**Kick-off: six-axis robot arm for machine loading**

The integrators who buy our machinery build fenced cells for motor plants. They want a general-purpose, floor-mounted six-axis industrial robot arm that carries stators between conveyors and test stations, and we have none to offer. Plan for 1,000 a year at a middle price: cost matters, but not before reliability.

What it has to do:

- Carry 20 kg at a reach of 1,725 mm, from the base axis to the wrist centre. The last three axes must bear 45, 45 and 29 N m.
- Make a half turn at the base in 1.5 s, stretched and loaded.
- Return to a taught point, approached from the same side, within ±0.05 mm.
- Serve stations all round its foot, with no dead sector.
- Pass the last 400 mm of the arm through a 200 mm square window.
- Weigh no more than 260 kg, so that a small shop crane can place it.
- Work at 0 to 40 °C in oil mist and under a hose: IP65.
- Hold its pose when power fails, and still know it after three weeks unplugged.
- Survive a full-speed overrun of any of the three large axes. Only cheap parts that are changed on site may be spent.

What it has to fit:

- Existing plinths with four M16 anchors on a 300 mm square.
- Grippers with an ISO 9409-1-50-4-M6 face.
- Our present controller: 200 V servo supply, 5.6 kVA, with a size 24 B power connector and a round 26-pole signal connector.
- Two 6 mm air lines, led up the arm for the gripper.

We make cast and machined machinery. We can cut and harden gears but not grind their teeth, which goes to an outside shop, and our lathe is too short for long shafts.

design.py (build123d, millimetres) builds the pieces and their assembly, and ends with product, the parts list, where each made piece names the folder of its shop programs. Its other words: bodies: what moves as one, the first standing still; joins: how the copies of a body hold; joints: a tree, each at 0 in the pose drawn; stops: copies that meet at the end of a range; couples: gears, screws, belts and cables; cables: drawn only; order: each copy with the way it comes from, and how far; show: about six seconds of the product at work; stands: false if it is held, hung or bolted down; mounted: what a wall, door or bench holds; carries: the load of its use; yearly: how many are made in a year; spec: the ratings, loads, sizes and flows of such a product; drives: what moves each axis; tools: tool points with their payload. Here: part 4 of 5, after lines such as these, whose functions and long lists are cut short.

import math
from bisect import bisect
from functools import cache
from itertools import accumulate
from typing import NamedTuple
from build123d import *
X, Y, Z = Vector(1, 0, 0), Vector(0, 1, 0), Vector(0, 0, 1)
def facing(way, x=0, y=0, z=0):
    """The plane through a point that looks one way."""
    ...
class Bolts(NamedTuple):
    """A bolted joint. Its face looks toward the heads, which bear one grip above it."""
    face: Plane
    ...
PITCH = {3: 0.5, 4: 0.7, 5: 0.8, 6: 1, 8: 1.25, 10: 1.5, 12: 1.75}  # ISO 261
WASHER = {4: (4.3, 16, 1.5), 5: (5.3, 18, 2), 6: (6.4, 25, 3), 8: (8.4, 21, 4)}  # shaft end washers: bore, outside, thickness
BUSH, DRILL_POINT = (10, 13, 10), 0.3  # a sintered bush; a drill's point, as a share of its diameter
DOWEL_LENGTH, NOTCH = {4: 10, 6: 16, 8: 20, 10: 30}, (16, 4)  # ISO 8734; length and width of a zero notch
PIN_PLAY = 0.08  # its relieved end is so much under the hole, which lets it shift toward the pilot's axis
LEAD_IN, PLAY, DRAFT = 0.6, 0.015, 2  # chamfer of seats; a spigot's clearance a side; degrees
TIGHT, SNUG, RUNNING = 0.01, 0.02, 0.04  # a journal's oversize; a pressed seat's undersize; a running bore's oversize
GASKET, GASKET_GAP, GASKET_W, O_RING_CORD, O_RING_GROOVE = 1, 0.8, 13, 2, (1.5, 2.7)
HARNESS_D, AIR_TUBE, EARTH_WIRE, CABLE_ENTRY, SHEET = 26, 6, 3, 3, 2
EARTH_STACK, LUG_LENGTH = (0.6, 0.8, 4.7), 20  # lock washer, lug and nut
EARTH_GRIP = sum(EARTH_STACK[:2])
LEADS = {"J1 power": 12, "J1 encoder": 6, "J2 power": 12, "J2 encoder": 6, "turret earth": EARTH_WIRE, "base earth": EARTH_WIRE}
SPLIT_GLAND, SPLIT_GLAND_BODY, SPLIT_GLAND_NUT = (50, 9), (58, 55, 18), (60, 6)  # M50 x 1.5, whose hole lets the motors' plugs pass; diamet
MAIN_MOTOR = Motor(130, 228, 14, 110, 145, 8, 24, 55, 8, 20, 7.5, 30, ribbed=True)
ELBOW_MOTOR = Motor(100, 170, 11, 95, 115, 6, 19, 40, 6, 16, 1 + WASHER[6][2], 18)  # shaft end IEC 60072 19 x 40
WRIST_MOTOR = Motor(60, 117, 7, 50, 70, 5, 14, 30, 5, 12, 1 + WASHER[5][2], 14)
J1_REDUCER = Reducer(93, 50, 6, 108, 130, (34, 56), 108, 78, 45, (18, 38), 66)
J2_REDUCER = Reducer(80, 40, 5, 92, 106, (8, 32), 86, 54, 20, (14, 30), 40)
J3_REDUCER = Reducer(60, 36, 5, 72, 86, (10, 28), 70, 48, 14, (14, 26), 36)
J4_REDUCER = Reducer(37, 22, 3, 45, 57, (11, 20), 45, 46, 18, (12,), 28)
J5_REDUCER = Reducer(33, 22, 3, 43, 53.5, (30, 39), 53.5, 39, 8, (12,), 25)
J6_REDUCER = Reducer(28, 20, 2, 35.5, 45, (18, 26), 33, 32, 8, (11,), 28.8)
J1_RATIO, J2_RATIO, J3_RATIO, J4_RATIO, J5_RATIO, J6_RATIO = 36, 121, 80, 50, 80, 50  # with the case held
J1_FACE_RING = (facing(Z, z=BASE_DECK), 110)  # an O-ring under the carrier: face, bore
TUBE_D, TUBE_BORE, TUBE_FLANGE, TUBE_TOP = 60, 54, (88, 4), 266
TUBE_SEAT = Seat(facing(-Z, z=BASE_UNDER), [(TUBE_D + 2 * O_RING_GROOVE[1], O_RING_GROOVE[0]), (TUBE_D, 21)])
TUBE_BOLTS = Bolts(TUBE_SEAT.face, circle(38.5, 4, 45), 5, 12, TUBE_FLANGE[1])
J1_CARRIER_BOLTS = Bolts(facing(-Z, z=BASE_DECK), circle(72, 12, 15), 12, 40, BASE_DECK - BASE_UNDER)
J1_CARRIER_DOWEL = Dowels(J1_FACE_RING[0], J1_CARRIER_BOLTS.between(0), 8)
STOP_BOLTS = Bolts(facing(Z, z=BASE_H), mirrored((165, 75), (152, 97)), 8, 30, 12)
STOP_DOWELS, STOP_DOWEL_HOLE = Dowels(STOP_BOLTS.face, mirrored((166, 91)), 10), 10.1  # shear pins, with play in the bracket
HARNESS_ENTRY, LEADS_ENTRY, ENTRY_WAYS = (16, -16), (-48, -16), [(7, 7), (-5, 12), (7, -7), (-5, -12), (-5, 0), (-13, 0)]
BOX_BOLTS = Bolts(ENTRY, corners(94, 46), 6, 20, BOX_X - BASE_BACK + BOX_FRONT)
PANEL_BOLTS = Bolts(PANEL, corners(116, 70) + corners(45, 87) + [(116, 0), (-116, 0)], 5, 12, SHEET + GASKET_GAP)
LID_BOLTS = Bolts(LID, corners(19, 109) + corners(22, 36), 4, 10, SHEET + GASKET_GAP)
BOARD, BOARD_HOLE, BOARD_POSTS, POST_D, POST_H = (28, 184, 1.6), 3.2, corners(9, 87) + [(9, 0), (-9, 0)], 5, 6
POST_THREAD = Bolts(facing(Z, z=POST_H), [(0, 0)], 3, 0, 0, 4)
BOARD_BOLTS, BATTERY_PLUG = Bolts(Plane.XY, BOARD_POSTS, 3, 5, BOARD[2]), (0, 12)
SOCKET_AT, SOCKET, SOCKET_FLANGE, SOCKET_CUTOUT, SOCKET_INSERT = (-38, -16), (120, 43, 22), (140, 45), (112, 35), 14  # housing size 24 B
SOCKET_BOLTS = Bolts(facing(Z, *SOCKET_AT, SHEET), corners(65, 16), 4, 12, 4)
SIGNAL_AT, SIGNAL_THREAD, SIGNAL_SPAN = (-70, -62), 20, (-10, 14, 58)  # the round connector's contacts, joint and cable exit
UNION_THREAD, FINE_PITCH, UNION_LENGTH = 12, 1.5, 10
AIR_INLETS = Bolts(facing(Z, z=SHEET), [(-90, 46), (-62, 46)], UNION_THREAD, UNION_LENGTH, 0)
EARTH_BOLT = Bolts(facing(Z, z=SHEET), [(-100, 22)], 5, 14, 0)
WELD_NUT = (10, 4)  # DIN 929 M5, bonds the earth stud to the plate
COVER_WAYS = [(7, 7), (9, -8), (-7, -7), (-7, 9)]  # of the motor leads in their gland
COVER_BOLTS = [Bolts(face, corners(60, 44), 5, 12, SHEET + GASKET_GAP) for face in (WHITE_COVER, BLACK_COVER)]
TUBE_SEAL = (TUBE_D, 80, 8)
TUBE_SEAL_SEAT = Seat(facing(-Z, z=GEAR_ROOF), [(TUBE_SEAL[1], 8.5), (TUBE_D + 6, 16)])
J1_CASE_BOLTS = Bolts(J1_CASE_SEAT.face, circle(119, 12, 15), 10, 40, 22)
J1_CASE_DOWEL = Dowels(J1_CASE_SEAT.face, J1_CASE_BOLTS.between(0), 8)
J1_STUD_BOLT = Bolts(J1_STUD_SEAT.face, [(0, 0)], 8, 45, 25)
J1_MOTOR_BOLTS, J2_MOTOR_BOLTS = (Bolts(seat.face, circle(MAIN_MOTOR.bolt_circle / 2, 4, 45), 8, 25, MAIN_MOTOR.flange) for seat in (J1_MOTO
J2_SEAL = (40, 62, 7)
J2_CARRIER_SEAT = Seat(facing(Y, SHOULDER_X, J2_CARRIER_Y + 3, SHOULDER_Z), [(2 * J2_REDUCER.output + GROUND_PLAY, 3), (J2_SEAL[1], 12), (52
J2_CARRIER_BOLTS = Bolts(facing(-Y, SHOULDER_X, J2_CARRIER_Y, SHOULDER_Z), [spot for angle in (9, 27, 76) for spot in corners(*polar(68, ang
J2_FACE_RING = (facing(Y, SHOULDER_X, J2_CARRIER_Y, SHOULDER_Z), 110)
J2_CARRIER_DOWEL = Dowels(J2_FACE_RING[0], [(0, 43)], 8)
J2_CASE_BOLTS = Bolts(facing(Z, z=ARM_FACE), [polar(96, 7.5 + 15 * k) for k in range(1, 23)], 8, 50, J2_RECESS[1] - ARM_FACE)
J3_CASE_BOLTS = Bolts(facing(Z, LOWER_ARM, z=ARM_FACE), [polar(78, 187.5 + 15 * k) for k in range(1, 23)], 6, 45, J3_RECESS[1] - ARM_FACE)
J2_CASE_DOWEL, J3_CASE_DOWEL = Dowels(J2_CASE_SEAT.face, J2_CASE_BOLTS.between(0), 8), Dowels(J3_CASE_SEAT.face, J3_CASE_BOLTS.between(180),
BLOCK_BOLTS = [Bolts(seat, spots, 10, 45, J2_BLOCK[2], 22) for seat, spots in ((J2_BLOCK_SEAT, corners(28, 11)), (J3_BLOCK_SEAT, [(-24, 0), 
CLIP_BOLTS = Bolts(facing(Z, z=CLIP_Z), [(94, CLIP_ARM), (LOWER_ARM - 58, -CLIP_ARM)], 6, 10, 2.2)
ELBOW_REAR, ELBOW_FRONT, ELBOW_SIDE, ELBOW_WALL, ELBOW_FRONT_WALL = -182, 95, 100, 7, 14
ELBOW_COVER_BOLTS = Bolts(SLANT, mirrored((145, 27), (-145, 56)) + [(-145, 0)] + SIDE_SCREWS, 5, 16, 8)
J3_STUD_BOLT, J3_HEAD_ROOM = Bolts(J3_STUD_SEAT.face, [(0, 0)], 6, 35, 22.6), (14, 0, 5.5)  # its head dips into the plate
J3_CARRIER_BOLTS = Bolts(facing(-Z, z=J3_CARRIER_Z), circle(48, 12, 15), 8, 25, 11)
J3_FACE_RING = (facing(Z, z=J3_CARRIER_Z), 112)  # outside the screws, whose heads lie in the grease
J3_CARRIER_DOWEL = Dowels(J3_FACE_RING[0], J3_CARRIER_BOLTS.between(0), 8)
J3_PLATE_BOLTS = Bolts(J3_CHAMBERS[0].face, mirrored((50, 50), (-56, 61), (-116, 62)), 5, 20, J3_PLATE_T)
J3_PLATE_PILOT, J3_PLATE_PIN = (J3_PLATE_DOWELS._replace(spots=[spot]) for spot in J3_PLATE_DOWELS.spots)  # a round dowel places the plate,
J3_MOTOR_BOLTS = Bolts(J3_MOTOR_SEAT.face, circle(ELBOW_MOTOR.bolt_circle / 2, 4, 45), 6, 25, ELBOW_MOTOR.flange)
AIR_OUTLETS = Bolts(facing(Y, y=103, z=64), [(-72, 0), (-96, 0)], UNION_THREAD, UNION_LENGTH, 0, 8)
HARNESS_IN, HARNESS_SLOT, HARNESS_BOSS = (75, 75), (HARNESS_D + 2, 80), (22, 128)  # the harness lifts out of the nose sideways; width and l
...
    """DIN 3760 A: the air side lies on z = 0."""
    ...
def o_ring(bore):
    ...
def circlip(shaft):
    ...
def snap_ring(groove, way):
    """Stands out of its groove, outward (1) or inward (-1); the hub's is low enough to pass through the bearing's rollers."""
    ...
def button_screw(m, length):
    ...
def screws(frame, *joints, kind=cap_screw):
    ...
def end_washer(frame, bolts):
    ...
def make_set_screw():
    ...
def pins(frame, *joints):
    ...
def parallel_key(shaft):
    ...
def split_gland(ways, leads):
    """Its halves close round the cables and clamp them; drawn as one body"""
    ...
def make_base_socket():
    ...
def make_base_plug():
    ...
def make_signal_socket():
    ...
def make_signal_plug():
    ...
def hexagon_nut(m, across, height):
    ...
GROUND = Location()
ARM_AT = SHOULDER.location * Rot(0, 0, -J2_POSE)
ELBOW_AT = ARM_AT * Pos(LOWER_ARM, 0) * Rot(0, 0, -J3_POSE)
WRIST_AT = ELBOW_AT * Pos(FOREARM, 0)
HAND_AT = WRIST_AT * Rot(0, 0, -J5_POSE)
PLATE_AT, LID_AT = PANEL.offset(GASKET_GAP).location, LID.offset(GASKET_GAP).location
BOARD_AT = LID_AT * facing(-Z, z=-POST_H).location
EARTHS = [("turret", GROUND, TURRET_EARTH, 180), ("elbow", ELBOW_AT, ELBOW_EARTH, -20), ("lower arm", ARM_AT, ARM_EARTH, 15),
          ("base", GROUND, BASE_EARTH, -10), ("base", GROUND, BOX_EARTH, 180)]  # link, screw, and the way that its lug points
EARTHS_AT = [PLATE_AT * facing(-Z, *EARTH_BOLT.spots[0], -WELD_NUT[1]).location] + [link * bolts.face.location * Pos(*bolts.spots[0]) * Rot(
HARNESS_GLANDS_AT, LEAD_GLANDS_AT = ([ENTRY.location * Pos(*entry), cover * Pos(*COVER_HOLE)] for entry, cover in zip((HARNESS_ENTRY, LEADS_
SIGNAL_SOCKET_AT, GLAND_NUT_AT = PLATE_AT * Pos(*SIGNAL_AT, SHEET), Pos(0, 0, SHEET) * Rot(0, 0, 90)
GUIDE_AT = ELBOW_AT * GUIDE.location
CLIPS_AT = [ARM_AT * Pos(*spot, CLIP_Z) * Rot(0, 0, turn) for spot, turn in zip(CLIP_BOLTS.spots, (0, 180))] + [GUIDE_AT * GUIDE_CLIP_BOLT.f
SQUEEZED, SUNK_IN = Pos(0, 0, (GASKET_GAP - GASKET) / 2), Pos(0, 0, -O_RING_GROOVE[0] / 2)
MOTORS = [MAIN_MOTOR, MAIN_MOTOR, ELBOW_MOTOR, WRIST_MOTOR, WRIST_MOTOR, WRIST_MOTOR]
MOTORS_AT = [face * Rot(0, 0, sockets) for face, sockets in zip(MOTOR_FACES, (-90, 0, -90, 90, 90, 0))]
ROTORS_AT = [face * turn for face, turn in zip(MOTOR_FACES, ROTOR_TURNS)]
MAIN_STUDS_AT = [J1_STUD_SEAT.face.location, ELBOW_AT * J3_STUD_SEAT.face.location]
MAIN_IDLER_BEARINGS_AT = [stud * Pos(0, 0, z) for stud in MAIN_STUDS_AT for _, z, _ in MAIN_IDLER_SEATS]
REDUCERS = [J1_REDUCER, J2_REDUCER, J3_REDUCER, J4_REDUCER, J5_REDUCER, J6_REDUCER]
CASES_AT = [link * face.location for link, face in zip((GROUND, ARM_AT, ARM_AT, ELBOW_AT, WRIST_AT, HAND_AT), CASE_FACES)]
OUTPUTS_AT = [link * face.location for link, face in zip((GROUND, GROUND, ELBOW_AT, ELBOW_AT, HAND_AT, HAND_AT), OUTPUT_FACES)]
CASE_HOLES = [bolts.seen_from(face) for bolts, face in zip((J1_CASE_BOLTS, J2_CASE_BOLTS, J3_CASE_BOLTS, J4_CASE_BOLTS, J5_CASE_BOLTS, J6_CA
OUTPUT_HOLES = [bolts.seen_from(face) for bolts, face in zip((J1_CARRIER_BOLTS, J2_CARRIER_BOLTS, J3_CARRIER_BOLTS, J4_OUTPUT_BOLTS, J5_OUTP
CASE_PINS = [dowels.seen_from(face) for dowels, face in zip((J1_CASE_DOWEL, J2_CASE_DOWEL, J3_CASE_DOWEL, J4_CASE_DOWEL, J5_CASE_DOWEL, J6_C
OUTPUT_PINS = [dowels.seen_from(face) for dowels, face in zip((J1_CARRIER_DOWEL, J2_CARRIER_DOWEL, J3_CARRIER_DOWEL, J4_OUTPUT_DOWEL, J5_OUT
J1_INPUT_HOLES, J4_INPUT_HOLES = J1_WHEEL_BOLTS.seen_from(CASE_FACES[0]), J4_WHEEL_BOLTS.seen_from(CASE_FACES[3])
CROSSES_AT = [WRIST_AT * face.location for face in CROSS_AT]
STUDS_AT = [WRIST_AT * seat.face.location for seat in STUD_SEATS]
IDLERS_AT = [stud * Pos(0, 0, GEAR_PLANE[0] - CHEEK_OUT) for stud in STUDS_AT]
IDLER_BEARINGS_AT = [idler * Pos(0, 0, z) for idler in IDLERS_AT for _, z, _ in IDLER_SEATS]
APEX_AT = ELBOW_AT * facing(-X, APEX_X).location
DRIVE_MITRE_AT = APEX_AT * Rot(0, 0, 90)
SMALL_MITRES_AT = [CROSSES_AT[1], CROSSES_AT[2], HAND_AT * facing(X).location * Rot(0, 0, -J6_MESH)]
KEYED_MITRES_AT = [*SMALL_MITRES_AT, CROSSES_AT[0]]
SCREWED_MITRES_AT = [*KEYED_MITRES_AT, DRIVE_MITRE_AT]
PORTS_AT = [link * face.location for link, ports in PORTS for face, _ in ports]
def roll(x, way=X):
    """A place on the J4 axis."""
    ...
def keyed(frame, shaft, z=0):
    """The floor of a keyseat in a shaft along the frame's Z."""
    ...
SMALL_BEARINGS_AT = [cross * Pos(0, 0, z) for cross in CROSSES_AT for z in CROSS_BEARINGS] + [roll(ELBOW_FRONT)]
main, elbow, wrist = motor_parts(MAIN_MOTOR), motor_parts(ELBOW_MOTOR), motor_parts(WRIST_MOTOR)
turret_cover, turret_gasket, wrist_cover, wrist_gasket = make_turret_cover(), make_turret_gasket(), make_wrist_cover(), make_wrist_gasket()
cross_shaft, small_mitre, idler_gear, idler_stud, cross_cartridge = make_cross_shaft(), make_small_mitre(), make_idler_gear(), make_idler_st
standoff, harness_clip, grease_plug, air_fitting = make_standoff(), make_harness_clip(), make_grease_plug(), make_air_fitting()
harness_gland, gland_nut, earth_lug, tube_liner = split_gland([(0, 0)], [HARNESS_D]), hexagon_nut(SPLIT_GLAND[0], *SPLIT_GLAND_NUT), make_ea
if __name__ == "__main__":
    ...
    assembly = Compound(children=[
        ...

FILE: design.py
        roll(J5_WHEEL_X) * make_j5_wheel(),  # J5 wheel-1
        roll(J6_WHEEL_X) * make_j6_wheel(),  # J6 wheel-1
        roll(J4_OUTPUT_X) * make_roll_hub(),  # Roll hub-1
        ELBOW_AT * make_forearm(),  # Forearm-1
        roll(TUBE_SHAFT_SPAN[0]) * make_tube_shaft(),  # Tube shaft-1
        roll(INNER_SHAFT_SPAN[0]) * make_inner_shaft(),  # Inner shaft-1
        WRIST_AT * make_wrist_body(),  # Wrist body-1
        *[WRIST_AT * bolts.face.location * wrist_cover for bolts in WRIST_COVER_BOLTS],  # Wrist cover
        *[WRIST_AT * bolts.face.location * SQUEEZED * wrist_gasket for bolts in WRIST_COVER_BOLTS],  # Wrist gasket
        WRIST_AT * INPUT_BOLTS.face.location * make_input_cartridge(),  # Input cartridge-1
        *[place * cross_cartridge for place in CROSSES_AT[:2]],  # Cross cartridge
        CROSSES_AT[2] * make_support_cartridge(),  # Support cartridge-1
        *[place * cross_shaft for place in CROSSES_AT],  # Cross shaft
        APEX_AT * make_tube_mitre(),  # Tube mitre-1
        CROSSES_AT[0] * make_cross_mitre(),  # Cross mitre-1
        DRIVE_MITRE_AT * make_drive_mitre(),  # Drive mitre-1
        *[place * small_mitre for place in SMALL_MITRES_AT],  # Small mitre
        *[place * idler_stud for place in STUDS_AT],  # Idler stud
        *[place * meshed(BEND_GEAR, IDLER, 180) * idler_gear for place in IDLERS_AT],  # Idler gear
        WRIST_AT * Pos(0, 0, GEAR_PLANE[0]) * make_bend_gear(),  # Bend gear-1
        HAND_AT * make_tilt_housing(),  # Tilt housing-1
        HAND_AT * CROSS_AT[2].location * make_trunnion(),  # Trunnion-1
        HAND_AT * CROSS_AT[2].offset(CROSS_TOP).location * make_bearing_retainer(),  # Bearing retainer-1
        HAND_AT * FLANGE_BOLTS.face.location * make_tool_flange(),  # Tool flange-1

        *[place * main["frame"] for place in MOTORS_AT[:2]],  # Main motor
        *[place * main["stator"] for place in MOTORS_AT[:2]],  # Main motor stator
        *[place * main["rotor"] for place in ROTORS_AT[:2]],  # Main motor rotor
        *[place * main["brake"] for place in MOTORS_AT[:2]],  # Main motor brake
        *[place * main["encoder"] for place in MOTORS_AT[:2]],  # Main motor encoder
        *[place * end * main["bearing"] for place in MOTORS_AT[:2] for end in MAIN_MOTOR.bearings],  # Main motor bearing
        MOTORS_AT[2] * elbow["frame"],  # Elbow motor-1
        MOTORS_AT[2] * elbow["stator"],  # Elbow motor stator-1
        ROTORS_AT[2] * elbow["rotor"],  # Elbow motor rotor-1
        MOTORS_AT[2] * elbow["brake"],  # Elbow motor brake-1
        MOTORS_AT[2] * elbow["encoder"],  # Elbow motor encoder-1
        *[MOTORS_AT[2] * end * elbow["bearing"] for end in ELBOW_MOTOR.bearings],  # Elbow motor bearing
        *[place * wrist["frame"] for place in MOTORS_AT[3:]],  # Wrist motor
        *[place * wrist["stator"] for place in MOTORS_AT[3:]],  # Wrist motor stator
        *[place * wrist["rotor"] for place in ROTORS_AT[3:]],  # Wrist motor rotor
        *[place * wrist["brake"] for place in MOTORS_AT[3:]],  # Wrist motor brake
        *[place * wrist["encoder"] for place in MOTORS_AT[3:]],  # Wrist motor encoder
        *[place * end * wrist["bearing"] for place in MOTORS_AT[3:] for end in WRIST_MOTOR.bearings],  # Wrist motor bearing

        CASES_AT[0] * reducer_case(J1_REDUCER, CASE_HOLES[0], CASE_PINS[0]),  # J1 reducer case-1
        OUTPUTS_AT[0] * reducer_output(J1_REDUCER, OUTPUT_HOLES[0], OUTPUT_PINS[0]),  # J1 reducer output-1
        CASES_AT[0] * reducer_input(J1_INPUT, J1_INPUT_HOLES),  # J1 reducer input-1
        *[CASES_AT[0] * Pos(0, 0, z) * reducer_bearing(J1_REDUCER) for z in J1_REDUCER.bearings],  # J1 main bearing
        CASES_AT[0] * Pos(0, 0, J1_REDUCER.start) * reducer_seal(J1_REDUCER),  # J1 output seal-1
        CASES_AT[0] * Pos(0, 0, J1_REDUCER.o_ring) * o_ring(J1_REDUCER.groove),  # J1 O-ring-1
        CASES_AT[1] * reducer_case(J2_REDUCER, CASE_HOLES[1], CASE_PINS[1], threaded=True),  # J2 reducer case-1
        OUTPUTS_AT[1] * reducer_output(J2_REDUCER, OUTPUT_HOLES[1], OUTPUT_PINS[1]),  # J2 reducer output-1
        OUTPUTS_AT[1] * reducer_input(J2_INPUT, keyed_bore=J2_INPUT_BORE),  # J2 reducer input-1
        *[CASES_AT[1] * Pos(0, 0, z) * reducer_bearing(J2_REDUCER) for z in J2_REDUCER.bearings],  # J2 main bearing
        CASES_AT[1] * Pos(0, 0, J2_REDUCER.start) * reducer_seal(J2_REDUCER),  # J2 output seal-1
        CASES_AT[1] * Pos(0, 0, J2_REDUCER.o_ring) * o_ring(J2_REDUCER.groove),  # J2 O-ring-1
        CASES_AT[2] * reducer_case(J3_REDUCER, CASE_HOLES[2], CASE_PINS[2], threaded=True),  # J3 reducer case-1
        OUTPUTS_AT[2] * reducer_output(J3_REDUCER, OUTPUT_HOLES[2], OUTPUT_PINS[2]),  # J3 reducer output-1
        OUTPUTS_AT[2] * reducer_input(J3_INPUT, J3_WHEEL_SCREW, J3_INPUT_KEY),  # J3 reducer input-1
        *[CASES_AT[2] * Pos(0, 0, z) * reducer_bearing(J3_REDUCER) for z in J3_REDUCER.bearings],  # J3 main bearing
        CASES_AT[2] * Pos(0, 0, J3_REDUCER.start) * reducer_seal(J3_REDUCER),  # J3 output seal-1
        CASES_AT[2] * Pos(0, 0, J3_REDUCER.o_ring) * o_ring(J3_REDUCER.groove),  # J3 O-ring-1
        CASES_AT[3] * reducer_case(J4_REDUCER, CASE_HOLES[3], CASE_PINS[3]),  # J4 reducer case-1
        OUTPUTS_AT[3] * reducer_output(J4_REDUCER, OUTPUT_HOLES[3], OUTPUT_PINS[3]),  # J4 reducer output-1
        CASES_AT[3] * reducer_input(J4_INPUT, J4_INPUT_HOLES),  # J4 reducer input-1
        *[CASES_AT[3] * Pos(0, 0, z) * reducer_bearing(J4_REDUCER) for z in J4_REDUCER.bearings],  # J4 main bearing
        CASES_AT[3] * Pos(0, 0, J4_REDUCER.start) * reducer_seal(J4_REDUCER),  # J4 output seal-1
        CASES_AT[3] * Pos(0, 0, J4_REDUCER.o_ring) * o_ring(J4_REDUCER.groove),  # J4 O-ring-1
        CASES_AT[4] * reducer_case(J5_REDUCER, CASE_HOLES[4], CASE_PINS[4]),  # J5 reducer case-1
        OUTPUTS_AT[4] * reducer_output(J5_REDUCER, OUTPUT_HOLES[4], OUTPUT_PINS[4]),  # J5 reducer output-1
        CASES_AT[4] * reducer_input(J5_INPUT, BEND_GEAR_SCREW, J5_INPUT_KEY),  # J5 reducer input-1
        *[CASES_AT[4] * Pos(0, 0, z) * reducer_bearing(J5_REDUCER) for z in J5_REDUCER.bearings],  # J5 main bearing
        CASES_AT[4] * Pos(0, 0, J5_REDUCER.start) * reducer_seal(J5_REDUCER),  # J5 output seal-1
        CASES_AT[4] * Pos(0, 0, J5_REDUCER.o_ring) * o_ring(J5_REDUCER.groove),  # J5 O-ring-1
        CASES_AT[5] * reducer_case(J6_REDUCER, CASE_HOLES[5], CASE_PINS[5]),  # J6 reducer case-1
        OUTPUTS_AT[5] * reducer_output(J6_REDUCER, OUTPUT_HOLES[5], OUTPUT_PINS[5]),  # J6 reducer output-1
        SMALL_MITRES_AT[2] * reducer_input(J6_INPUT, MITRE_SCREW, mitre=SMALL_MITRE),  # J6 reducer input-1
        *[CASES_AT[5] * Pos(0, 0, z) * reducer_bearing(J6_REDUCER) for z in J6_REDUCER.bearings],  # J6 main bearing
        CASES_AT[5] * Pos(0, 0, J6_REDUCER.start) * reducer_seal(J6_REDUCER),  # J6 output seal-1
        CASES_AT[5] * Pos(0, 0, J6_REDUCER.o_ring) * o_ring(J6_REDUCER.groove),  # J6 O-ring-1

        *[place * inner_ring(6900) for place in SMALL_BEARINGS_AT],  # Shaft bearing inner ring
        *[place * outer_ring(6900) for place in SMALL_BEARINGS_AT],  # Shaft bearing outer ring
        *[place * inner_ring(6800) for place in IDLER_BEARINGS_AT],  # Idler bearing inner ring
        *[place * outer_ring(6800) for place in IDLER_BEARINGS_AT],  # Idler bearing outer ring
        *[place * washer(*IDLER_SPACER) for place in IDLERS_AT],  # Idler spacer
        *[place * inner_ring(6002) for place in MAIN_IDLER_BEARINGS_AT],  # Main idler bearing inner ring
        *[place * outer_ring(6002) for place in MAIN_IDLER_BEARINGS_AT],  # Main idler bearing outer ring
        *[place * Pos(0, 0, MAIN_IDLER_BORE[1][1]) * washer(*MAIN_IDLER_SPACER) for place in MAIN_STUDS_AT],  # Main idler spacer
        roll(HUB_BEARING_X) * inner_ring(6804),  # Hub bearing inner ring-1
        roll(HUB_BEARING_X) * outer_ring(6804),  # Hub bearing outer ring-1
        roll(INPUT_BEARING_X) * inner_ring(6004),  # Input bearing inner ring-1
        roll(INPUT_BEARING_X) * outer_ring(6004),  # Input bearing outer ring-1
        roll(NOSE_BEARING_X) * inner_ring(1918),  # Nose bearing inner ring-1
        roll(NOSE_BEARING_X) * outer_ring(1918),  # Nose bearing outer ring-1
        roll(NOSE_CLIP_X) * snap_ring(NOSE_GROOVE[0], -1),  # Nose snap ring-1
        roll(NOSE_BEARING_X, -X) * snap_ring(HUB_GROOVE[0], 1),  # Hub snap ring-1
        CROSSES_AT[2] * Pos(0, 0, SUPPORT_Z) * inner_ring(6713),  # Support bearing inner ring-1
        CROSSES_AT[2] * Pos(0, 0, SUPPORT_Z) * outer_ring(6713),  # Support bearing outer ring-1
        APEX_AT * Pos(0, 0, THRUST_SPAN[0]) * inner_ring(628),  # Mitre bearing inner ring-1
        APEX_AT * Pos(0, 0, THRUST_SPAN[0]) * outer_ring(628),  # Mitre bearing outer ring-1
        *[place * Pos(0, 0, CROSS_BEARINGS[1] - CROSS_SPACER[2]) * washer(*CROSS_SPACER) for place in CROSSES_AT],  # Cross spacer
        CROSSES_AT[0] * Pos(0, 0, SMALL_MITRE.front) * washer(*MITRE_SPACER),  # Mitre spacer-1
        roll(TUBE_SHAFT_SPAN[0] + BUSH_SEAT - 1, -X) * washer(BUSH[0] + RUNNING, *BUSH[1:]),  # Steady bush-1
        *[roll(x, side * X) * circlip(TUBE_SHAFT[0]) for x, side in TUBE_CLIPS],  # Tube circlip
        *[roll(x, side * X) * circlip(INNER_SHAFT) for x, side in INNER_CLIPS],  # Inner circlip
        *[face.location * SUNK_IN * o_ring(bore) for face, bore in (J1_FACE_RING, J2_FACE_RING)],  # Carrier O-ring
        ELBOW_AT * J3_FACE_RING[0].location * SUNK_IN * o_ring(J3_FACE_RING[1]),  # J3 carrier O-ring-1
        TUBE_SEAT.face.location * SUNK_IN * o_ring(TUBE_D),  # Tube O-ring-1
        TUBE_SEAL_SEAT.face.offset(-TUBE_SEAL_SEAT.steps[0][1]).location * lip_seal(*TUBE_SEAL),  # Tube seal-1
        J2_CARRIER_SEAT.face.offset(-J2_CARRIER_SEAT.steps[1][1]).location * lip_seal(*J2_SEAL),  # J2 input seal-1
        roll(NOSE_END - LEAD_IN, -X) * lip_seal(*NOSE_SEAL),  # Nose seal-1
        *[place * lip_seal(*SHAFT_SEAL) for place in (roll(HUB_SEAL_X, -X), roll(INPUT_SEAL_X))],  # Shaft seal
        HAND_AT * facing(-Z, z=TILT_HALF - 0.5).location * lip_seal(*J5_SEAL),  # Tilt seal-1
        CROSSES_AT[2] * Pos(0, 0, SUPPORT_LIP[2]) * lip_seal(*SUPPORT_SEAL),  # Support seal-1
        *[place * Pos(0, 0, SMALL_MITRE.back) * washer(10, 16, SHIM) for place in KEYED_MITRES_AT],  # Small shim
        DRIVE_MITRE_AT * Pos(0, 0, DRIVE_MITRE.back) * washer(8, 14, SHIM),  # Drive shim-1
        APEX_AT * Pos(0, 0, TUBE_MITRE.back) * washer(20, 28, SHIM),  # Large shim-1
        *[keyed(roll(x), TUBE_SHAFT[0]) * parallel_key(TUBE_SHAFT[0]) for x in TUBE_KEYS],  # Key
        *[keyed(place, SMALL_MITRE.bore, MITRE_KEY) * parallel_key(SMALL_MITRE.bore) for place in KEYED_MITRES_AT],  # Small key
        keyed(roll(INNER_KEY), INNER_SHAFT) * parallel_key(INNER_SHAFT),  # Small key-5
        keyed(DRIVE_MITRE_AT, DRIVE_MITRE.bore, MITRE_KEY) * parallel_key(DRIVE_MITRE.bore),  # Drive key-1
        APEX_AT * MITRE_SET_SCREW.heads[0] * make_set_screw(),  # Set screw-1
        *pins(ELBOW_AT, J3_PLATE_PILOT),  # Dowel
        *pins(ELBOW_AT, J3_PLATE_PIN),  # J3 plate dowel
        *pins(ELBOW_AT, WRIST_DOWEL),  # Wrist dowel
        *pins(GROUND, STOP_DOWELS),  # Stop bracket dowel
        *pins(GROUND, J1_CARRIER_DOWEL),  # J1 carrier dowel
        *pins(GROUND, J1_CASE_DOWEL),  # J1 case dowel
        *pins(GROUND, J2_CARRIER_DOWEL),  # J2 carrier dowel
        *pins(ARM_AT, J2_CASE_DOWEL),  # J2 case dowel

        *pins(ARM_AT, J3_CASE_DOWEL),  # J3 case dowel
        *pins(ELBOW_AT, J3_CARRIER_DOWEL),  # J3 carrier dowel
        *pins(ELBOW_AT, J4_CASE_DOWEL),  # J4 case dowel
        *pins(ELBOW_AT, J4_OUTPUT_DOWEL),  # Roll hub dowel
        *pins(ELBOW_AT, FOREARM_DOWEL),  # Forearm dowel
        *pins(WRIST_AT, J5_CASE_DOWEL),  # J5 case dowel
        *pins(HAND_AT, J5_OUTPUT_DOWEL),  # Tilt dowel
        *pins(HAND_AT, J6_CASE_DOWEL),  # J6 case dowel
        *pins(HAND_AT, FLANGE_DOWEL),  # Flange dowel

        *[place * grease_plug for place in PORTS_AT],  # Grease plug
        *[place * harness_gland for place in HARNESS_GLANDS_AT],  # Harness gland
        *[place * GLAND_NUT_AT * gland_nut for place in HARNESS_GLANDS_AT],  # Harness gland nut
        LEAD_GLANDS_AT[0] * split_gland(ENTRY_WAYS, LEADS.values()),  # Entry gland-1
        LEAD_GLANDS_AT[1] * split_gland(COVER_WAYS, LEADS.values()),  # Cover gland-1
        *[place * GLAND_NUT_AT * gland_nut for place in LEAD_GLANDS_AT],  # Lead gland nut
        roll(ELBOW_FRONT + HARNESS_SEAT[0][2] - 0.5) * Pos(*HARNESS_IN) * washer(*HARNESS_SLEEVE),  # Harness sleeve-1
        *[place * harness_clip for place in CLIPS_AT],  # Harness clip
        GUIDE_AT * (-GUIDE_CLIP_BOLT.face).location * hexagon_nut(GUIDE_CLIP_BOLT.m, 10, 5.2),  # Clip nut-1
        PLATE_AT * Pos(*SOCKET_AT, SHEET) * make_base_socket(),  # Base socket-1
        PLATE_AT * Pos(*SOCKET_AT, SHEET + SOCKET[2]) * make_base_plug(),  # Base plug-1
        SIGNAL_SOCKET_AT * make_signal_socket(),  # Signal socket-1
        SIGNAL_SOCKET_AT * make_signal_plug(),  # Signal plug-1
        PLATE_AT * facing(-Z, *SIGNAL_AT).location * hexagon_nut(SIGNAL_THREAD, 24, 4),  # Signal nut-1
        *[PLATE_AT * facing(-Z, *spot).location * hexagon_nut(UNION_THREAD, 18, 6) for spot in AIR_INLETS.spots],  # Gland nut
        *[PLATE_AT * facing(-Z, *SOCKET_AT).location * Pos(*spot) * hexagon_nut(SOCKET_BOLTS.m, 7, 3.2) for spot in SOCKET_BOLTS.spots],  # Socket nut
        PLATE_AT * facing(-Z, *EARTH_BOLT.spots[0]).location * hexagon_nut(EARTH_BOLT.m, *WELD_NUT),  # Earth weld nut-1
        *[place * washer(5.3, 10, EARTH_STACK[0]) for place in EARTHS_AT],  # Earth lock washer
        *[place * Pos(0, 0, EARTH_STACK[0]) * earth_lug for place in EARTHS_AT],  # Earth lug
        EARTHS_AT[0] * Pos(0, 0, EARTH_GRIP) * hexagon_nut(EARTH_BOLT.m, 8, EARTH_STACK[2]),  # Earth nut-1
        *[frame * port * air_fitting for frame, ports in ((PLATE_AT, AIR_INLETS), (ELBOW_AT, AIR_OUTLETS)) for port in ports.heads],  # Air fitting
        *[LID_AT * facing(-Z, *spot).location * standoff for spot in BOARD_POSTS],  # Standoff

        *[end_washer(place, motor.end_screw) for place, motor in zip(ROTORS_AT[3:], MOTORS[3:])],  # Washer M5
        *[WRIST_AT * bolts.heads[0] * Pos(0, 0, -IDLER_WASHER[2]) * washer(*IDLER_WASHER) for bolts in STUD_BOLTS],  # Idler washer
        MAIN_STUDS_AT[1] * Pos(0, 0, MAIN_IDLER_SPAN[1]) * washer(*MAIN_IDLER_WASHER),  # Main idler washer-1
        end_washer(GROUND, J1_STUD_BOLT),  # Washer M8-1
        end_washer(ROTORS_AT[2], ELBOW_MOTOR.end_screw),  # Washer M6-1
        end_washer(OUTPUTS_AT[2], J3_WHEEL_SCREW),  # Washer M6-2
        *[end_washer(place, MITRE_SCREW) for place in SCREWED_MITRES_AT],  # Washer M4
        end_washer(CASES_AT[4], BEND_GEAR_SCREW),  # Washer M4-6
        *[screw for place in SCREWED_MITRES_AT for screw in screws(place, MITRE_SCREW, kind=button_screw)],  # Mitre screw
        *screws(ROTORS_AT[0], MAIN_MOTOR.end_screw),  # J1 pinion screw
        *screws(ROTORS_AT[1], MAIN_MOTOR.end_screw),  # J2 input screw
        *screws(ROTORS_AT[2], ELBOW_MOTOR.end_screw, kind=button_screw),  # J3 gear screw
        *screws(OUTPUTS_AT[2], J3_WHEEL_SCREW, kind=button_screw),  # J3 gear screw
        *[screw for place in ROTORS_AT[3:] for screw in screws(place, WRIST_MOTOR.end_screw)],  # Wrist pinion screw
        *screws(CASES_AT[4], BEND_GEAR_SCREW, kind=button_screw),  # Bend gear screw
        *screws(WRIST_AT, *STUD_BOLTS, kind=button_screw),  # Idler screw
        *screws(GROUND, J1_STUD_BOLT),  # J1 idler screw
        *screws(ELBOW_AT, J3_STUD_BOLT),  # Main idler screw
        *screws(GROUND, STOP_BOLTS),  # Stop bracket screw
        *screws(GROUND, BOX_BOLTS),  # Box screw
        *screws(GROUND, PANEL_BOLTS, kind=button_screw),  # Plate screw
        *screws(GROUND, LID_BOLTS),  # Lid screw
        *screws(BOARD_AT, BOARD_BOLTS),  # Board screw
        *screws(PLATE_AT, SOCKET_BOLTS),  # Socket screw
        *screws(PLATE_AT, EARTH_BOLT),  # Earth stud
        *[screw for _, link, bolts, _ in EARTHS for screw in screws(link, bolts)],  # Earth screw
        *screws(GROUND, TUBE_BOLTS),  # Cable tube screw
        *screws(GROUND, J1_CARRIER_BOLTS),  # J1 carrier screw
        *screws(GROUND, J1_CASE_BOLTS),  # J1 case screw
        *screws(GROUND, J1_WHEEL_BOLTS),  # Centre gear screw
        *screws(GROUND, J1_MOTOR_BOLTS, J2_MOTOR_BOLTS),  # Main motor screw
        *screws(GROUND, *COVER_BOLTS, kind=button_screw),  # Turret cover screw
        *screws(GROUND, J2_CARRIER_BOLTS),  # J2 carrier screw
        *screws(ARM_AT, J2_CASE_BOLTS),  # J2 case screw
        *screws(ARM_AT, J3_CASE_BOLTS),  # J3 case screw
        *screws(ARM_AT, *BLOCK_BOLTS),  # Stop block screw
        *screws(ARM_AT, CLIP_BOLTS),  # Clip screw
        *screws(GUIDE_AT, GUIDE_BOLTS.seen_from(GUIDE), GUIDE_CLIP_BOLT),  # Harness bracket screw
        *screws(ELBOW_AT, J3_CARRIER_BOLTS),  # J3 carrier screw
        *screws(ELBOW_AT, J3_PLATE_BOLTS),  # J3 plate screw
        *screws(ELBOW_AT, J3_MOTOR_BOLTS),  # Elbow motor screw
        *screws(ELBOW_AT, ELBOW_COVER_BOLTS),  # Elbow cover screw
        *screws(ELBOW_AT, NOSE_BOLTS),  # Nose screw
        *screws(ELBOW_AT, BULKHEAD_BOLTS),  # Bulkhead screw
        *screws(ELBOW_AT, *WRIST_MOTOR_BOLTS),  # Wrist motor screw
        *screws(ELBOW_AT, J4_CASE_BOLTS),  # J4 case screw
        *screws(ELBOW_AT, J4_WHEEL_BOLTS),  # J4 wheel screw
        *screws(ELBOW_AT, J4_OUTPUT_BOLTS),  # Roll hub screw
        *screws(ELBOW_AT, FOREARM_BOLTS),  # Forearm screw
        *screws(ELBOW_AT, WRIST_BOLTS),  # Wrist screw
        *screws(WRIST_AT, INPUT_BOLTS),  # Input cartridge screw
        *screws(WRIST_AT, *CARTRIDGE_BOLTS),  # Cross cartridge screw
        *screws(WRIST_AT, J5_CASE_BOLTS),  # J5 case screw
        *screws(WRIST_AT, SUPPORT_BOLTS),  # Support cartridge screw
        *screws(WRIST_AT, *WRIST_COVER_BOLTS),  # Wrist cover screw
        *screws(HAND_AT, J5_OUTPUT_BOLTS),  # Tilt screw
        *screws(HAND_AT, TRUNNION_BOLTS, kind=button_screw),  # Trunnion screw
        *screws(HAND_AT, J6_CASE_BOLTS),  # J6 case screw
        *screws(HAND_AT, FLANGE_BOLTS),  # Flange screw
    ])


# ---------------------------------------------------------------- product

def point(frame, *at):
    return [round(v, 3) for v in (frame * Pos(*at)).position]


def heading(frame, way):
    return [round(v, 6) for v in ((frame * Pos(way)).position - frame.position).normalized()]


UP, RIGHT, BACK = Z, Y, X
AHEAD, ABOVE, TOOL = (Vector(heading(frame, way)) for frame, way in ((ELBOW_AT, X), (ELBOW_AT, Y), (HAND_AT, X)))
WHITE, BLACK, LIGHT_GREY = "#f1f1f0 paint", "#232428 paint", "#dfe0de plastic"
IRON, ALLOY = "ductile iron", "aluminium A356"  # grade 500-7, and temper T6; the foundry's heat treatment has no step of its own
GEAR_STEEL, STEEL, MILD_STEEL = "case-hardening steel 16MnCr5", "steel C45", "mild steel S235"

MADE = [
    (IRON, BLACK, ["Base"]), (IRON, WHITE, ["Turret"]), (ALLOY, BLACK, ["Connector box"]),
    (ALLOY, WHITE, ["Lower arm", "Elbow housing", "Elbow cover", "Elbow nose", "Forearm", "Wrist body", "Wrist cover", "Tilt housing"]),
    ("aluminium 6061-T6", "aluminium", ["J3 motor plate", "Bulkhead"]), ("acetal (POM)", "white plastic", ["Tube liner"]),
    ("steel DC01", BLACK, ["Connector plate", "Battery lid"]), ("steel DC01", WHITE, ["Turret cover", "Harness bracket"]), ("steel DC01", "zinc steel", ["Entry plate", "Bearing retainer"]),
    ("rubber NBR", "black rubber", ["Entry gasket", "Plate gasket", "Lid gasket", "Turret gasket", "Elbow gasket", "Wrist gasket"]),
    (STEEL, "blackened steel", ["Stop bracket", "Cable tube", "Input cartridge", "Cross cartridge", "Support cartridge", "Trunnion", "Idler stud", "J1 idler stud", "Main idler stud"]),
    (MILD_STEEL, "blackened steel", ["J1 crush cup"]), (MILD_STEEL, WHITE, ["J2 crush cup", "J3 crush cup"]),
    (STEEL, WHITE, ["J2 stop block", "Stop block", "Roll hub"]), ("hardened shaft steel", "steel", ["Tube shaft", "Inner shaft"]), ("alloy steel 42CrMo4", "blackened steel", ["Stop dog", "Tool flange"]),
    (GEAR_STEEL, "steel", ["J1 pinion", "J1 idler", "J1 centre gear", "J3 pinion", "J3 idler", "J3 wheel", "J4 pinion", "J4 wheel", "J5 pinion", "J5 wheel", "J6 pinion", "J6 wheel",
                           "Bend gear", "Idler gear", "Cross shaft", "Tube mitre", "Cross mitre", "Small mitre", "Drive mitre"]),
    ("FR4", "green plastic", ["Battery board"])]

CAP_SCREWS = {
    "Stop bracket screw": [STOP_BOLTS], "Box screw": [BOX_BOLTS], "Lid screw": [LID_BOLTS], "Board screw": [BOARD_BOLTS], "Socket screw": [SOCKET_BOLTS], "Earth stud": [EARTH_BOLT],
    "Cable tube screw": [TUBE_BOLTS], "J1 carrier screw": [J1_CARRIER_BOLTS], "J1 case screw": [J1_CASE_BOLTS], "Centre gear screw": [J1_WHEEL_BOLTS],
    "Earth screw": [bolts for _, _, bolts, _ in EARTHS], "J1 pinion screw": [MAIN_MOTOR.end_screw], "J2 input screw": [MAIN_MOTOR.end_screw],
    "Main motor screw": [J1_MOTOR_BOLTS, J2_MOTOR_BOLTS], "J2 carrier screw": [J2_CARRIER_BOLTS], "J2 case screw": [J2_CASE_BOLTS],
    "J3 case screw": [J3_CASE_BOLTS], "Stop block screw": BLOCK_BOLTS, "Clip screw": [CLIP_BOLTS], "J3 carrier screw": [J3_CARRIER_BOLTS], "J3 plate screw": [J3_PLATE_BOLTS],
    "Elbow motor screw": [J3_MOTOR_BOLTS], "Elbow cover screw": [ELBOW_COVER_BOLTS], "Nose screw": [NOSE_BOLTS], "Harness bracket screw": [GUIDE_BOLTS, GUIDE_CLIP_BOLT],
    "Bulkhead screw": [BULKHEAD_BOLTS], "Wrist motor screw": WRIST_MOTOR_BOLTS, "Wrist pinion screw": [WRIST_MOTOR.end_screw] * 3, "J4 case screw": [J4_CASE_BOLTS],
    "J4 wheel screw": [J4_WHEEL_BOLTS], "Roll hub screw": [J4_OUTPUT_BOLTS], "Forearm screw": [FOREARM_BOLTS], "Wrist screw": [WRIST_BOLTS], "Input cartridge screw": [INPUT_BOLTS],
    "Cross cartridge screw": CARTRIDGE_BOLTS, "J5 case screw": [J5_CASE_BOLTS], "Wrist cover screw": WRIST_COVER_BOLTS, "Tilt screw": [J5_OUTPUT_BOLTS],
    "Support cartridge screw": [SUPPORT_BOLTS], "J1 idler screw": [J1_STUD_BOLT], "Main idler screw": [J3_STUD_BOLT], "J6 case screw": [J6_CASE_BOLTS], "Flange screw": [FLANGE_BOLTS]}
BUTTON_SCREWS = {"Plate screw": [PANEL_BOLTS], "Turret cover screw": COVER_BOLTS, "J3 gear screw": [ELBOW_MOTOR.end_screw, J3_WHEEL_SCREW], "Bend gear screw": [BEND_GEAR_SCREW], "Idler screw": STUD_BOLTS,
                 "Mitre screw": [MITRE_SCREW] * len(SCREWED_MITRES_AT), "Trunnion screw": [TRUNNION_BOLTS]}
DOWELS = {  # with the piece that they are pressed into
    "Stop bracket dowel": (STOP_DOWELS, "Base"), "J1 carrier dowel": (J1_CARRIER_DOWEL, "Base"), "J1 case dowel": (J1_CASE_DOWEL, "Turret"), "J2 carrier dowel": (J2_CARRIER_DOWEL, "Turret"),
    "J2 case dowel": (J2_CASE_DOWEL, "Lower arm"), "J3 case dowel": (J3_CASE_DOWEL, "Lower arm"), "J3 carrier dowel": (J3_CARRIER_DOWEL, "Elbow housing"),
    "J4 case dowel": (J4_CASE_DOWEL, "Elbow nose"), "Roll hub dowel": (J4_OUTPUT_DOWEL, "Roll hub"), "Forearm dowel": (FOREARM_DOWEL, "Roll hub"), "Wrist dowel": (WRIST_DOWEL, "Forearm"),
    "Dowel": (J3_PLATE_PILOT, "Elbow housing"), "J3 plate dowel": (J3_PLATE_PIN, "Elbow housing"), "J5 case dowel": (J5_CASE_DOWEL, "Wrist body"),
    "Tilt dowel": (J5_OUTPUT_DOWEL, "Tilt housing"), "J6 case dowel": (J6_CASE_DOWEL, "Tilt housing"), "Flange dowel": (FLANGE_DOWEL, "Tool flange")}
BRIGHT_SCREWS = ("Stop bracket screw", "Earth stud", "Earth screw", "Socket screw", "J2 case screw", "J3 case screw", "Forearm screw", "Nose screw", "Harness bracket screw", "Stop block screw")

MOTOR_UNITS = {
    "Main motor": ("AC servo motor 200 V 2.7 kW, 130 flange, 12.9 N m, 38 N m peak, 4500 rpm, with shaft seal, 24 V brake 16 N m, temperature sensor and 17-bit multi-turn encoder", MAIN_MOTOR, 11500),
    "Elbow motor": ("AC servo motor 200 V 1.5 kW, 100 flange, 4.8 N m, 14.3 N m peak, 5000 rpm, with shaft seal, 24 V brake 8 N m, temperature sensor and 17-bit multi-turn encoder", ELBOW_MOTOR, 5600),
    "Wrist motor": ("AC servo motor 200 V 400 W, 60 flange, 1.27 N m, 4.4 N m peak, 6000 rpm, with shaft seal, 24 V brake 1.6 N m, temperature sensor and 17-bit multi-turn encoder", WRIST_MOTOR, 1500)}
MOTOR_SHARES = {"": (0.26, "aluminium", BLACK), " stator": (0.37, "electrical steel", "copper"), " rotor": (0.21, "steel", "steel"),
                " brake": (0.12, "steel", "zinc steel"), " encoder": (0.02, "plastic", "blue plastic"), " bearing": (0.01, "bearing steel", "steel")}
REDUCER_UNITS = [
    (f"hollow cycloidal reducer, {J1_RATIO} to 1, 1080 N m, bore 66, with angular contact main bearings", (11000, 7200, 2100, 140, 18), J1_INPUT_HOLES),
    (f"two-stage cycloidal reducer, {J2_RATIO} to 1, 1225 N m, with input pinion and angular contact main bearings", (4900, 5500, 460, 120, 15), None),
    (f"cycloidal reducer, {J3_RATIO} to 1, 480 N m, with angular contact main bearings", (3000, 2800, 330, 90, 12), J3_WHEEL_SCREW),
    (f"strain wave reducer, high-torque hollow unit 25, {J4_RATIO} to 1, 51 N m, with crossed roller bearing", (1350, 520, 160, 58, 7), J4_INPUT_HOLES),
    (f"strain wave reducer, shaft input unit 25, {J5_RATIO} to 1, 63 N m, with crossed roller bearing", (950, 450, 60, 52, 6), BEND_GEAR_SCREW),
    (f"strain wave reducer, high-torque shaft input unit 20, {J6_RATIO} to 1, 33 N m, with crossed roller bearing", (540, 320, 90, 44, 5), MITRE_SCREW)]
BALL_BEARINGS = {"Shaft bearing": {"bought": "BEARING 6900"}, "Idler bearing": {"bought": "BEARING 6800"}, "Hub bearing": {"bought": "BEARING 6804"}, "Input bearing": {"bought": "BEARING 6004"},
                 "Mitre bearing": {"bought": "BEARING 628"}, "Main idler bearing": {"bought": "BEARING 6002"},
                 "Nose bearing": {"bought": "cylindrical roller bearing NU1918 C3, 90 x 125 x 18, radial, separable, 43 kN, 56 kN static", "material": "bearing steel", "finish": "steel", "grams": 300},
                 "Support bearing": {"bought": "thin section bearing 6713-2RS, 65 x 80 x 7, radial, sealed, 6.6 kN", "material": "bearing steel", "finish": "steel", "grams": 33}}


def bought(name, material, finish, grams, **more):
    return {"bought": name, "material": material, "finish": finish, "grams": round(grams, 1), **more}


def threads(bolts):
    face = bolts.face.location
    return {"threads": [{"male": False, "d": bolts.m, "pitch": PITCH[bolts.m], "from": point(face, *spot), "to": point(face, *spot, -bolts.thread)} for spot in bolts.spots]}


def stud(d, pitch, length):
    return {"threads": [{"male": True, "d": d, "pitch": pitch, "from": [0, 0, 0], "to": [0, 0, -length]}]}


def lock_nut(d, height, material, finish, grams):
    thread = {"male": False, "d": d, "pitch": FINE_PITCH, "from": [0, 0, 0], "to": [0, 0, height]}
    return bought(f"gland lock nut M{d}x{FINE_PITCH}, {material}", material, finish, grams, threads=[thread])


def seal_entry(size, grams):
    return bought("rotary shaft seal %g x %g x %g, type A, FKM" % size, "rubber FKM", "black rubber", grams)

def all_pieces():
    pieces = {name: {"folder": name.lower().replace(" ", "_"), "material": material, "finish": finish} for material, finish, names in MADE for name in names}
    pieces["Motor lead cover"] = pieces["Turret cover"] | {"finish": BLACK}
    for name, (unit, motor, grams) in MOTOR_UNITS.items():
        for part, (share, material, finish) in MOTOR_SHARES.items():
            pieces[name + part] = bought(unit, material, finish, share * grams, **(threads(motor.end_screw) if part == " rotor" else {}))
    for k, (unit, grams, input_holes) in enumerate(REDUCER_UNITS):
        axis = f"J{k + 1}"
        pieces[f"{axis} reducer case"] = bought(unit, "alloy steel", "blackened steel", grams[0], **(threads(CASE_HOLES[k]) if k in (1, 2) else {}))
        pieces[f"{axis} reducer output"] = bought(unit, "alloy steel", "steel", grams[1], **threads(OUTPUT_HOLES[k]))
        pieces[f"{axis} reducer input"] = bought(unit, "alloy steel", "steel", grams[2], **(threads(input_holes) if input_holes else {}))
        pieces[f"{axis} main bearing"] = bought(unit, "bearing steel", "steel", grams[3])
        pieces[f"{axis} output seal"] = bought(unit, "rubber FKM", "black rubber", grams[4])
        pieces[f"{axis} O-ring"] = {"bought": f"ORING {REDUCERS[k].groove}x{O_RING_CORD}"}
    for name, entry in BALL_BEARINGS.items():
        pieces[f"{name} inner ring"] = pieces[f"{name} outer ring"] = entry
    for standard, table in (("ISO4762", CAP_SCREWS), ("ISO7380", BUTTON_SCREWS)):
        for name, (bolts, *_) in table.items():
            pieces[name] = {"bought": f"{standard} M{bolts.m}x{bolts.length}", "finish": "zinc steel" if name in BRIGHT_SCREWS else "blackened steel"}
    for name, (dowels, _) in DOWELS.items():
        d, length = dowels.d, DOWEL_LENGTH[dowels.d]
        sold = f"diamond locating pin {d} m6 x {length}, hardened steel, its relieved end {d - PIN_PLAY:g} g6" if dowels.relieved else f"hardened dowel pin {d} m6 x {length}, steel, ISO 8734"
        pieces[name] = bought(sold, "hardened steel", "steel", 0.006 * d ** 2 * length)
    for m, (bore, outside, thickness) in WASHER.items():
        pieces[f"Washer M{m}"] = bought(f"shaft end washer for M{m}, {outside} x {thickness}, hardened steel", "steel", "zinc steel", 0.0062 * (outside ** 2 - bore ** 2) * thickness)
    # Sockets, glands and unions come with a seal under their flange, which is drawn as part of them
    connector = "heavy-duty modular connector size 24 B, 400 V, 6 poles 70 A, 3 poles 40 A, 24 poles 10 A, IP65, socket and hooded plug with locking levers"
    signal = "round shielded connector M27, 26 poles, 50 V 7 A, IP67, socket with M20x1.5 thread and plug"
    gland_thread = {"threads": [{"male": True, "d": SPLIT_GLAND[0], "pitch": FINE_PITCH, "from": [0, 0, 0], "to": [0, 0, SPLIT_GLAND[1]]}]}
    return pieces | {
        "Steady bush": bought("sintered bronze bush %g x %g x %g" % BUSH, "sintered bronze", "bronze", 3.6),
        "Tube circlip": bought("shaft circlip DIN 471 20 x 1.2, groove 19 x 1.3", "spring steel", "blackened steel", 1.3, flexible=True),
        "Inner circlip": bought("shaft circlip DIN 471 10 x 1, groove 9.6 x 1.1", "spring steel", "blackened steel", 0.4, flexible=True),
        "Nose snap ring": bought("bore circlip without lugs, snap ring SB 125 x 2.5, groove 128.2 x 2.65", "spring steel", "blackened steel", 25, flexible=True),
        "Hub snap ring": bought("shaft circlip without lugs, snap ring SW 90 x 2.5, groove 87.6 x 2.65", "spring steel", "blackened steel", 19, flexible=True),
        **{f"{name} spacer": bought("bearing spacer ring %g x %g x %g, steel" % size, "steel", "steel", grams)
           for name, size, grams in (("Idler", IDLER_SPACER, 0.4), ("Main idler", MAIN_IDLER_SPACER, 1.3), ("Cross", CROSS_SPACER, 7), ("Mitre", MITRE_SPACER, 6.3))},
        "Idler washer": bought("large washer ISO 7093 M4, %g x %g x %g, hardened steel" % IDLER_WASHER, "steel", "zinc steel", 0.8),
        "Main idler washer": bought("large washer ISO 7093 M6, %g x %g x %g, hardened steel" % MAIN_IDLER_WASHER, "steel", "zinc steel", 2.8),
        **{f"{name} O-ring": {"bought": f"ORING {bore}x{O_RING_CORD}"} for name, bore in (("Carrier", J1_FACE_RING[1]), ("J3 carrier", J3_FACE_RING[1]), ("Tube", TUBE_D))},
        "Tube seal": seal_entry(TUBE_SEAL, 38), "J2 input seal": seal_entry(J2_SEAL, 27), "Nose seal": seal_entry(NOSE_SEAL, 95),
        "Shaft seal": seal_entry(SHAFT_SEAL, 10), "Tilt seal": seal_entry(J5_SEAL, 28), "Support seal": seal_entry(SUPPORT_SEAL, 22),
        # Shims are picked at assembly to set the mitres' backlash; each pack is drawn as one ring
        "Small shim": bought("shim ring 10 x 16 x 0.5, steel, DIN 988", "steel", "steel", 0.5),
        "Drive shim": bought("shim ring 8 x 14 x 0.5, steel, DIN 988", "steel", "steel", 0.4),
        "Large shim": bought("shim ring 20 x 28 x 0.5, steel, DIN 988", "steel", "steel", 1.2),
        "Key": bought("parallel key DIN6885 A 4 x 4 x 10, steel C45", STEEL, "steel", 1.2), "Small key": bought("parallel key DIN6885 A 3 x 3 x 10, steel C45", STEEL, "steel", 0.7),
        "Drive key": bought("parallel key DIN6885 A 2 x 2 x 10, steel C45", STEEL, "steel", 0.3), "Set screw": {"bought": "ISO4026 M4x6"},
        "Grease plug": bought("screw plug DIN908 M10x1, steel, hexagon socket 5, with bonded seal", "mild steel S235", "blackened steel", 7.3, **stud(10, 1, 8)),
        **{f"{name} gland": bought(f"split cable gland M50x1.5 with strain relief, IP66, clamps {cables}", "nylon", finish, 42, **gland_thread)
           for name, cables, finish in (("Harness", "one cable behind a bell mouth", LIGHT_GREY), ("Entry", "six cables", "black plastic"), ("Cover", "four cables", "black plastic"))},
        **{f"{name} gland nut": lock_nut(SPLIT_GLAND[0], SPLIT_GLAND_NUT[1], "nylon", finish, 8) for name, finish in (("Harness", LIGHT_GREY), ("Lead", "black plastic"))},
        "Harness sleeve": bought("slit sleeve grommet %g x %g x %g" % HARNESS_SLEEVE, "rubber NBR", "black rubber", 3),
        "Harness clip": bought(f"cushioned harness clamp for a {HARNESS_D} mm bundle, steel, with bell-mouthed lining, one M6 screw", "steel", "blackened steel", 22), "Clip nut": {"bought": "ISO4032 M6"},
        "Base socket": bought(connector, "aluminium", BLACK, 260), "Base plug": bought(connector, "aluminium", BLACK, 380),
        "Signal socket": bought(signal, "aluminium", BLACK, 35, **stud(SIGNAL_THREAD, FINE_PITCH, -SIGNAL_SPAN[0])), "Signal plug": bought(signal, "aluminium", BLACK, 65),
        "Signal nut": lock_nut(SIGNAL_THREAD, 4, "brass", "nickel", 6), "Gland nut": {"bought": "ISO4035 M12x1.5"}, "Socket nut": {"bought": "ISO4032 M4"},
        "Air fitting": bought("push-in bulkhead union M12x1.5, 6 mm tube at both ends, 10 bar", "brass", "nickel", 18, **stud(UNION_THREAD, FINE_PITCH, UNION_LENGTH)),
        "Earth lock washer": bought("serrated earthing lock washer M5, 10 x 0.6", "spring steel", "zinc steel", 0.3), "Earth nut": {"bought": "ISO4032 M5"},
        "Earth lug": bought("crimp ring terminal lug M5 for 2.5 mm2 earth wire", "copper", "nickel", 2),
        "Earth weld nut": bought("hexagon weld nut DIN 929 M5, plain steel", "mild steel S235", "steel", 1.7, **threads(Bolts(facing(-Z), [(0, 0)], EARTH_BOLT.m, 0, 0, WELD_NUT[1]))),
        "Standoff": bought(f"weld standoff for capacitor discharge, {POST_D} x {POST_H}, tapped M3, mild steel", "mild steel S235", "steel", 0.7, **threads(POST_THREAD))}


def copies(name, *numbers):
    """Those copies of a piece; without numbers the only one, or all screws or dowels of that name."""
    joints = DOWELS[name][:1] if name in DOWELS else (CAP_SCREWS | BUTTON_SCREWS).get(name, [])
    count = sum(len(joint.spots) for joint in joints) or 1
    return [f"{name}-{k}" for k in numbers or range(1, count + 1)]


def each(*names):
    return [copy for name in names for copy in ([name] if name.rpartition("-")[2].isdigit() else copies(name))]


def motor_fixed(name, k):
    return [f"{name}{part}-{k}" for part in ("", " stator", " brake", " encoder")] + copies(f"{name} bearing", 2 * k - 1, 2 * k)


def reducer_fixed(k):
    return each(f"J{k} reducer case", f"J{k} output seal") + copies(f"J{k} main bearing", *range(1, len(REDUCERS[k - 1].bearings) + 1))


def hinge(name, on, moves, frame, axis, limits=None, pose=0):
    joint = {"name": name, "type": "hinge", "on": on, "moves": moves, "at": point(frame, 0, 0, 0), "axis": list(axis)}
    return joint | ({"range": [end - pose for end in limits]} if limits else {})


def spinning(name, on, frame, axis):
    return hinge(name, on, name, frame, axis)


def geared(follows, drive, ratio, *between):
    return {"follows": follows, "drive": drive, "ratio": ratio, "between": each(*between)}


def reduced(follows, axis, ratio, output="output"):
    return geared(follows, axis, ratio, f"{axis} reducer input", f"{axis} reducer {output}") | {"unit": True}


def put(way, travel, *names):
    return {"put": [copy for name in names for copy in ([name] if name[0] == "@" else each(name))], "from": list(way), "travel": travel}


def led(copy, *moves):
    return {"put": [copy], "path": [list(move) for move in moves]}


def from_the_side(name, travel):
    """Screws round the J4 axis, each brought in toward it and then run along its hole."""
    (bolts,) = CAP_SCREWS[name]
    face = ELBOW_AT * bolts.face.location
    return [led(copy, travel * Vector(heading(face, Z)), 80 * Vector(heading(face, Vector(spot)))) for copy, spot in zip(copies(name), bolts.spots)]


def first(*names):
    return {"put": each(*names)}


def group(name, *steps):
    return {"group": name, "steps": list(steps)}


def rings(name, k=1):
    return f"{name} inner ring-{k}", f"{name} outer ring-{k}"


def reducer_group(k, *steps, parts=("output", "input")):
    unit = first(*reducer_fixed(k), *[f"J{k} reducer {part}" for part in parts])
    return group(f"J{k} reducer", unit, {"put": each(f"J{k} O-ring"), "in_place": "opened"}, *steps)


def motor_group(axis, name, k, way, *fasteners):
    return group(f"{axis} motor", first(*motor_fixed(name, k), f"{name} rotor-{k}"), put(way, 70, f"{axis} pinion"), *[put(way, 80, copy) for copy in fasteners])


def earthed(k, way, fastener):
    return [put(way, 200, copy) for copy in (f"Earth lock washer-{k}", f"Earth lug-{k}", fastener)]


def mitre_parts(k):
    return [f"{name}-{k}" for name in ("Small shim", "Small key", "Washer M4", "Mitre screw")]


def mitre_steps(k, way, *pieces):
    """A mitre goes onto its shim and key, and its end screw clamps it there."""
    shim, key, *clamp = mitre_parts(k)
    return [put(way, 40, name) for name in (shim, key, *pieces, *clamp)]


MAIN_STUD_PARTS = {1: ("J1 idler stud", "Washer M8", "J1 idler screw"), 2: ("Main idler stud", "Main idler washer", "Main idler screw")}


def main_idler_fixed(k):
    return each(*MAIN_STUD_PARTS[k], f"Main idler spacer-{k}") + copies("Main idler bearing inner ring", 2 * k - 1, 2 * k)


def main_idler_steps(k, gear, way, *moves):
    """An idler gets its bearings and its stud on the bench, and is then led to its seat."""
    axle, *clamp = MAIN_STUD_PARTS[k]
    return [group(gear, first(gear), put(-way, 20, *rings("Main idler bearing", 2 * k - 1)), put(way, 20, f"Main idler spacer-{k}"),
                  put(way, 20, *rings("Main idler bearing", 2 * k)), put(-way, 30, axle)),
            led(f"@{gear}", *moves), *[put(way, 200, name) for name in clamp]]


def cross_steps(k, way):
    """A cross shaft slides through the bearings of its housing."""
    return [put(-way, 20, *rings("Shaft bearing", 2 * k - 1)), put(way, 40, f"Cross spacer-{k}"), put(way, 20, *rings("Shaft bearing", 2 * k)), put(way, 70, f"Cross shaft-{k}")]


DRIVE_MITRE_STACK = ("Drive shim", "Drive key", "Drive mitre", "Washer M4-5", "Mitre screw-5")
BODIES = {
    "base": each("Base"),
    "dog": each("Stop dog"),
    "turret": each("Turret", "Turret cover", "Motor lead cover", "Turret cover screw", "Turret gasket-1", "Turret gasket-2", "Harness gland-2", "Cover gland",
                   "Harness gland nut-2", "Lead gland nut-2", *copies("Grease plug", 2, 3, 4),
                   "Earth lock washer-2", "Earth lug-2", "Earth screw-1", "Tube seal", "J2 input seal", "J1 O-ring", "Carrier O-ring-2", "J1 case screw", "Main motor screw",
                   "J2 reducer output", "J2 carrier screw", "J1 case dowel", "J2 carrier dowel") + reducer_fixed(1) + main_idler_fixed(1) + motor_fixed("Main motor", 1) + motor_fixed("Main motor", 2),
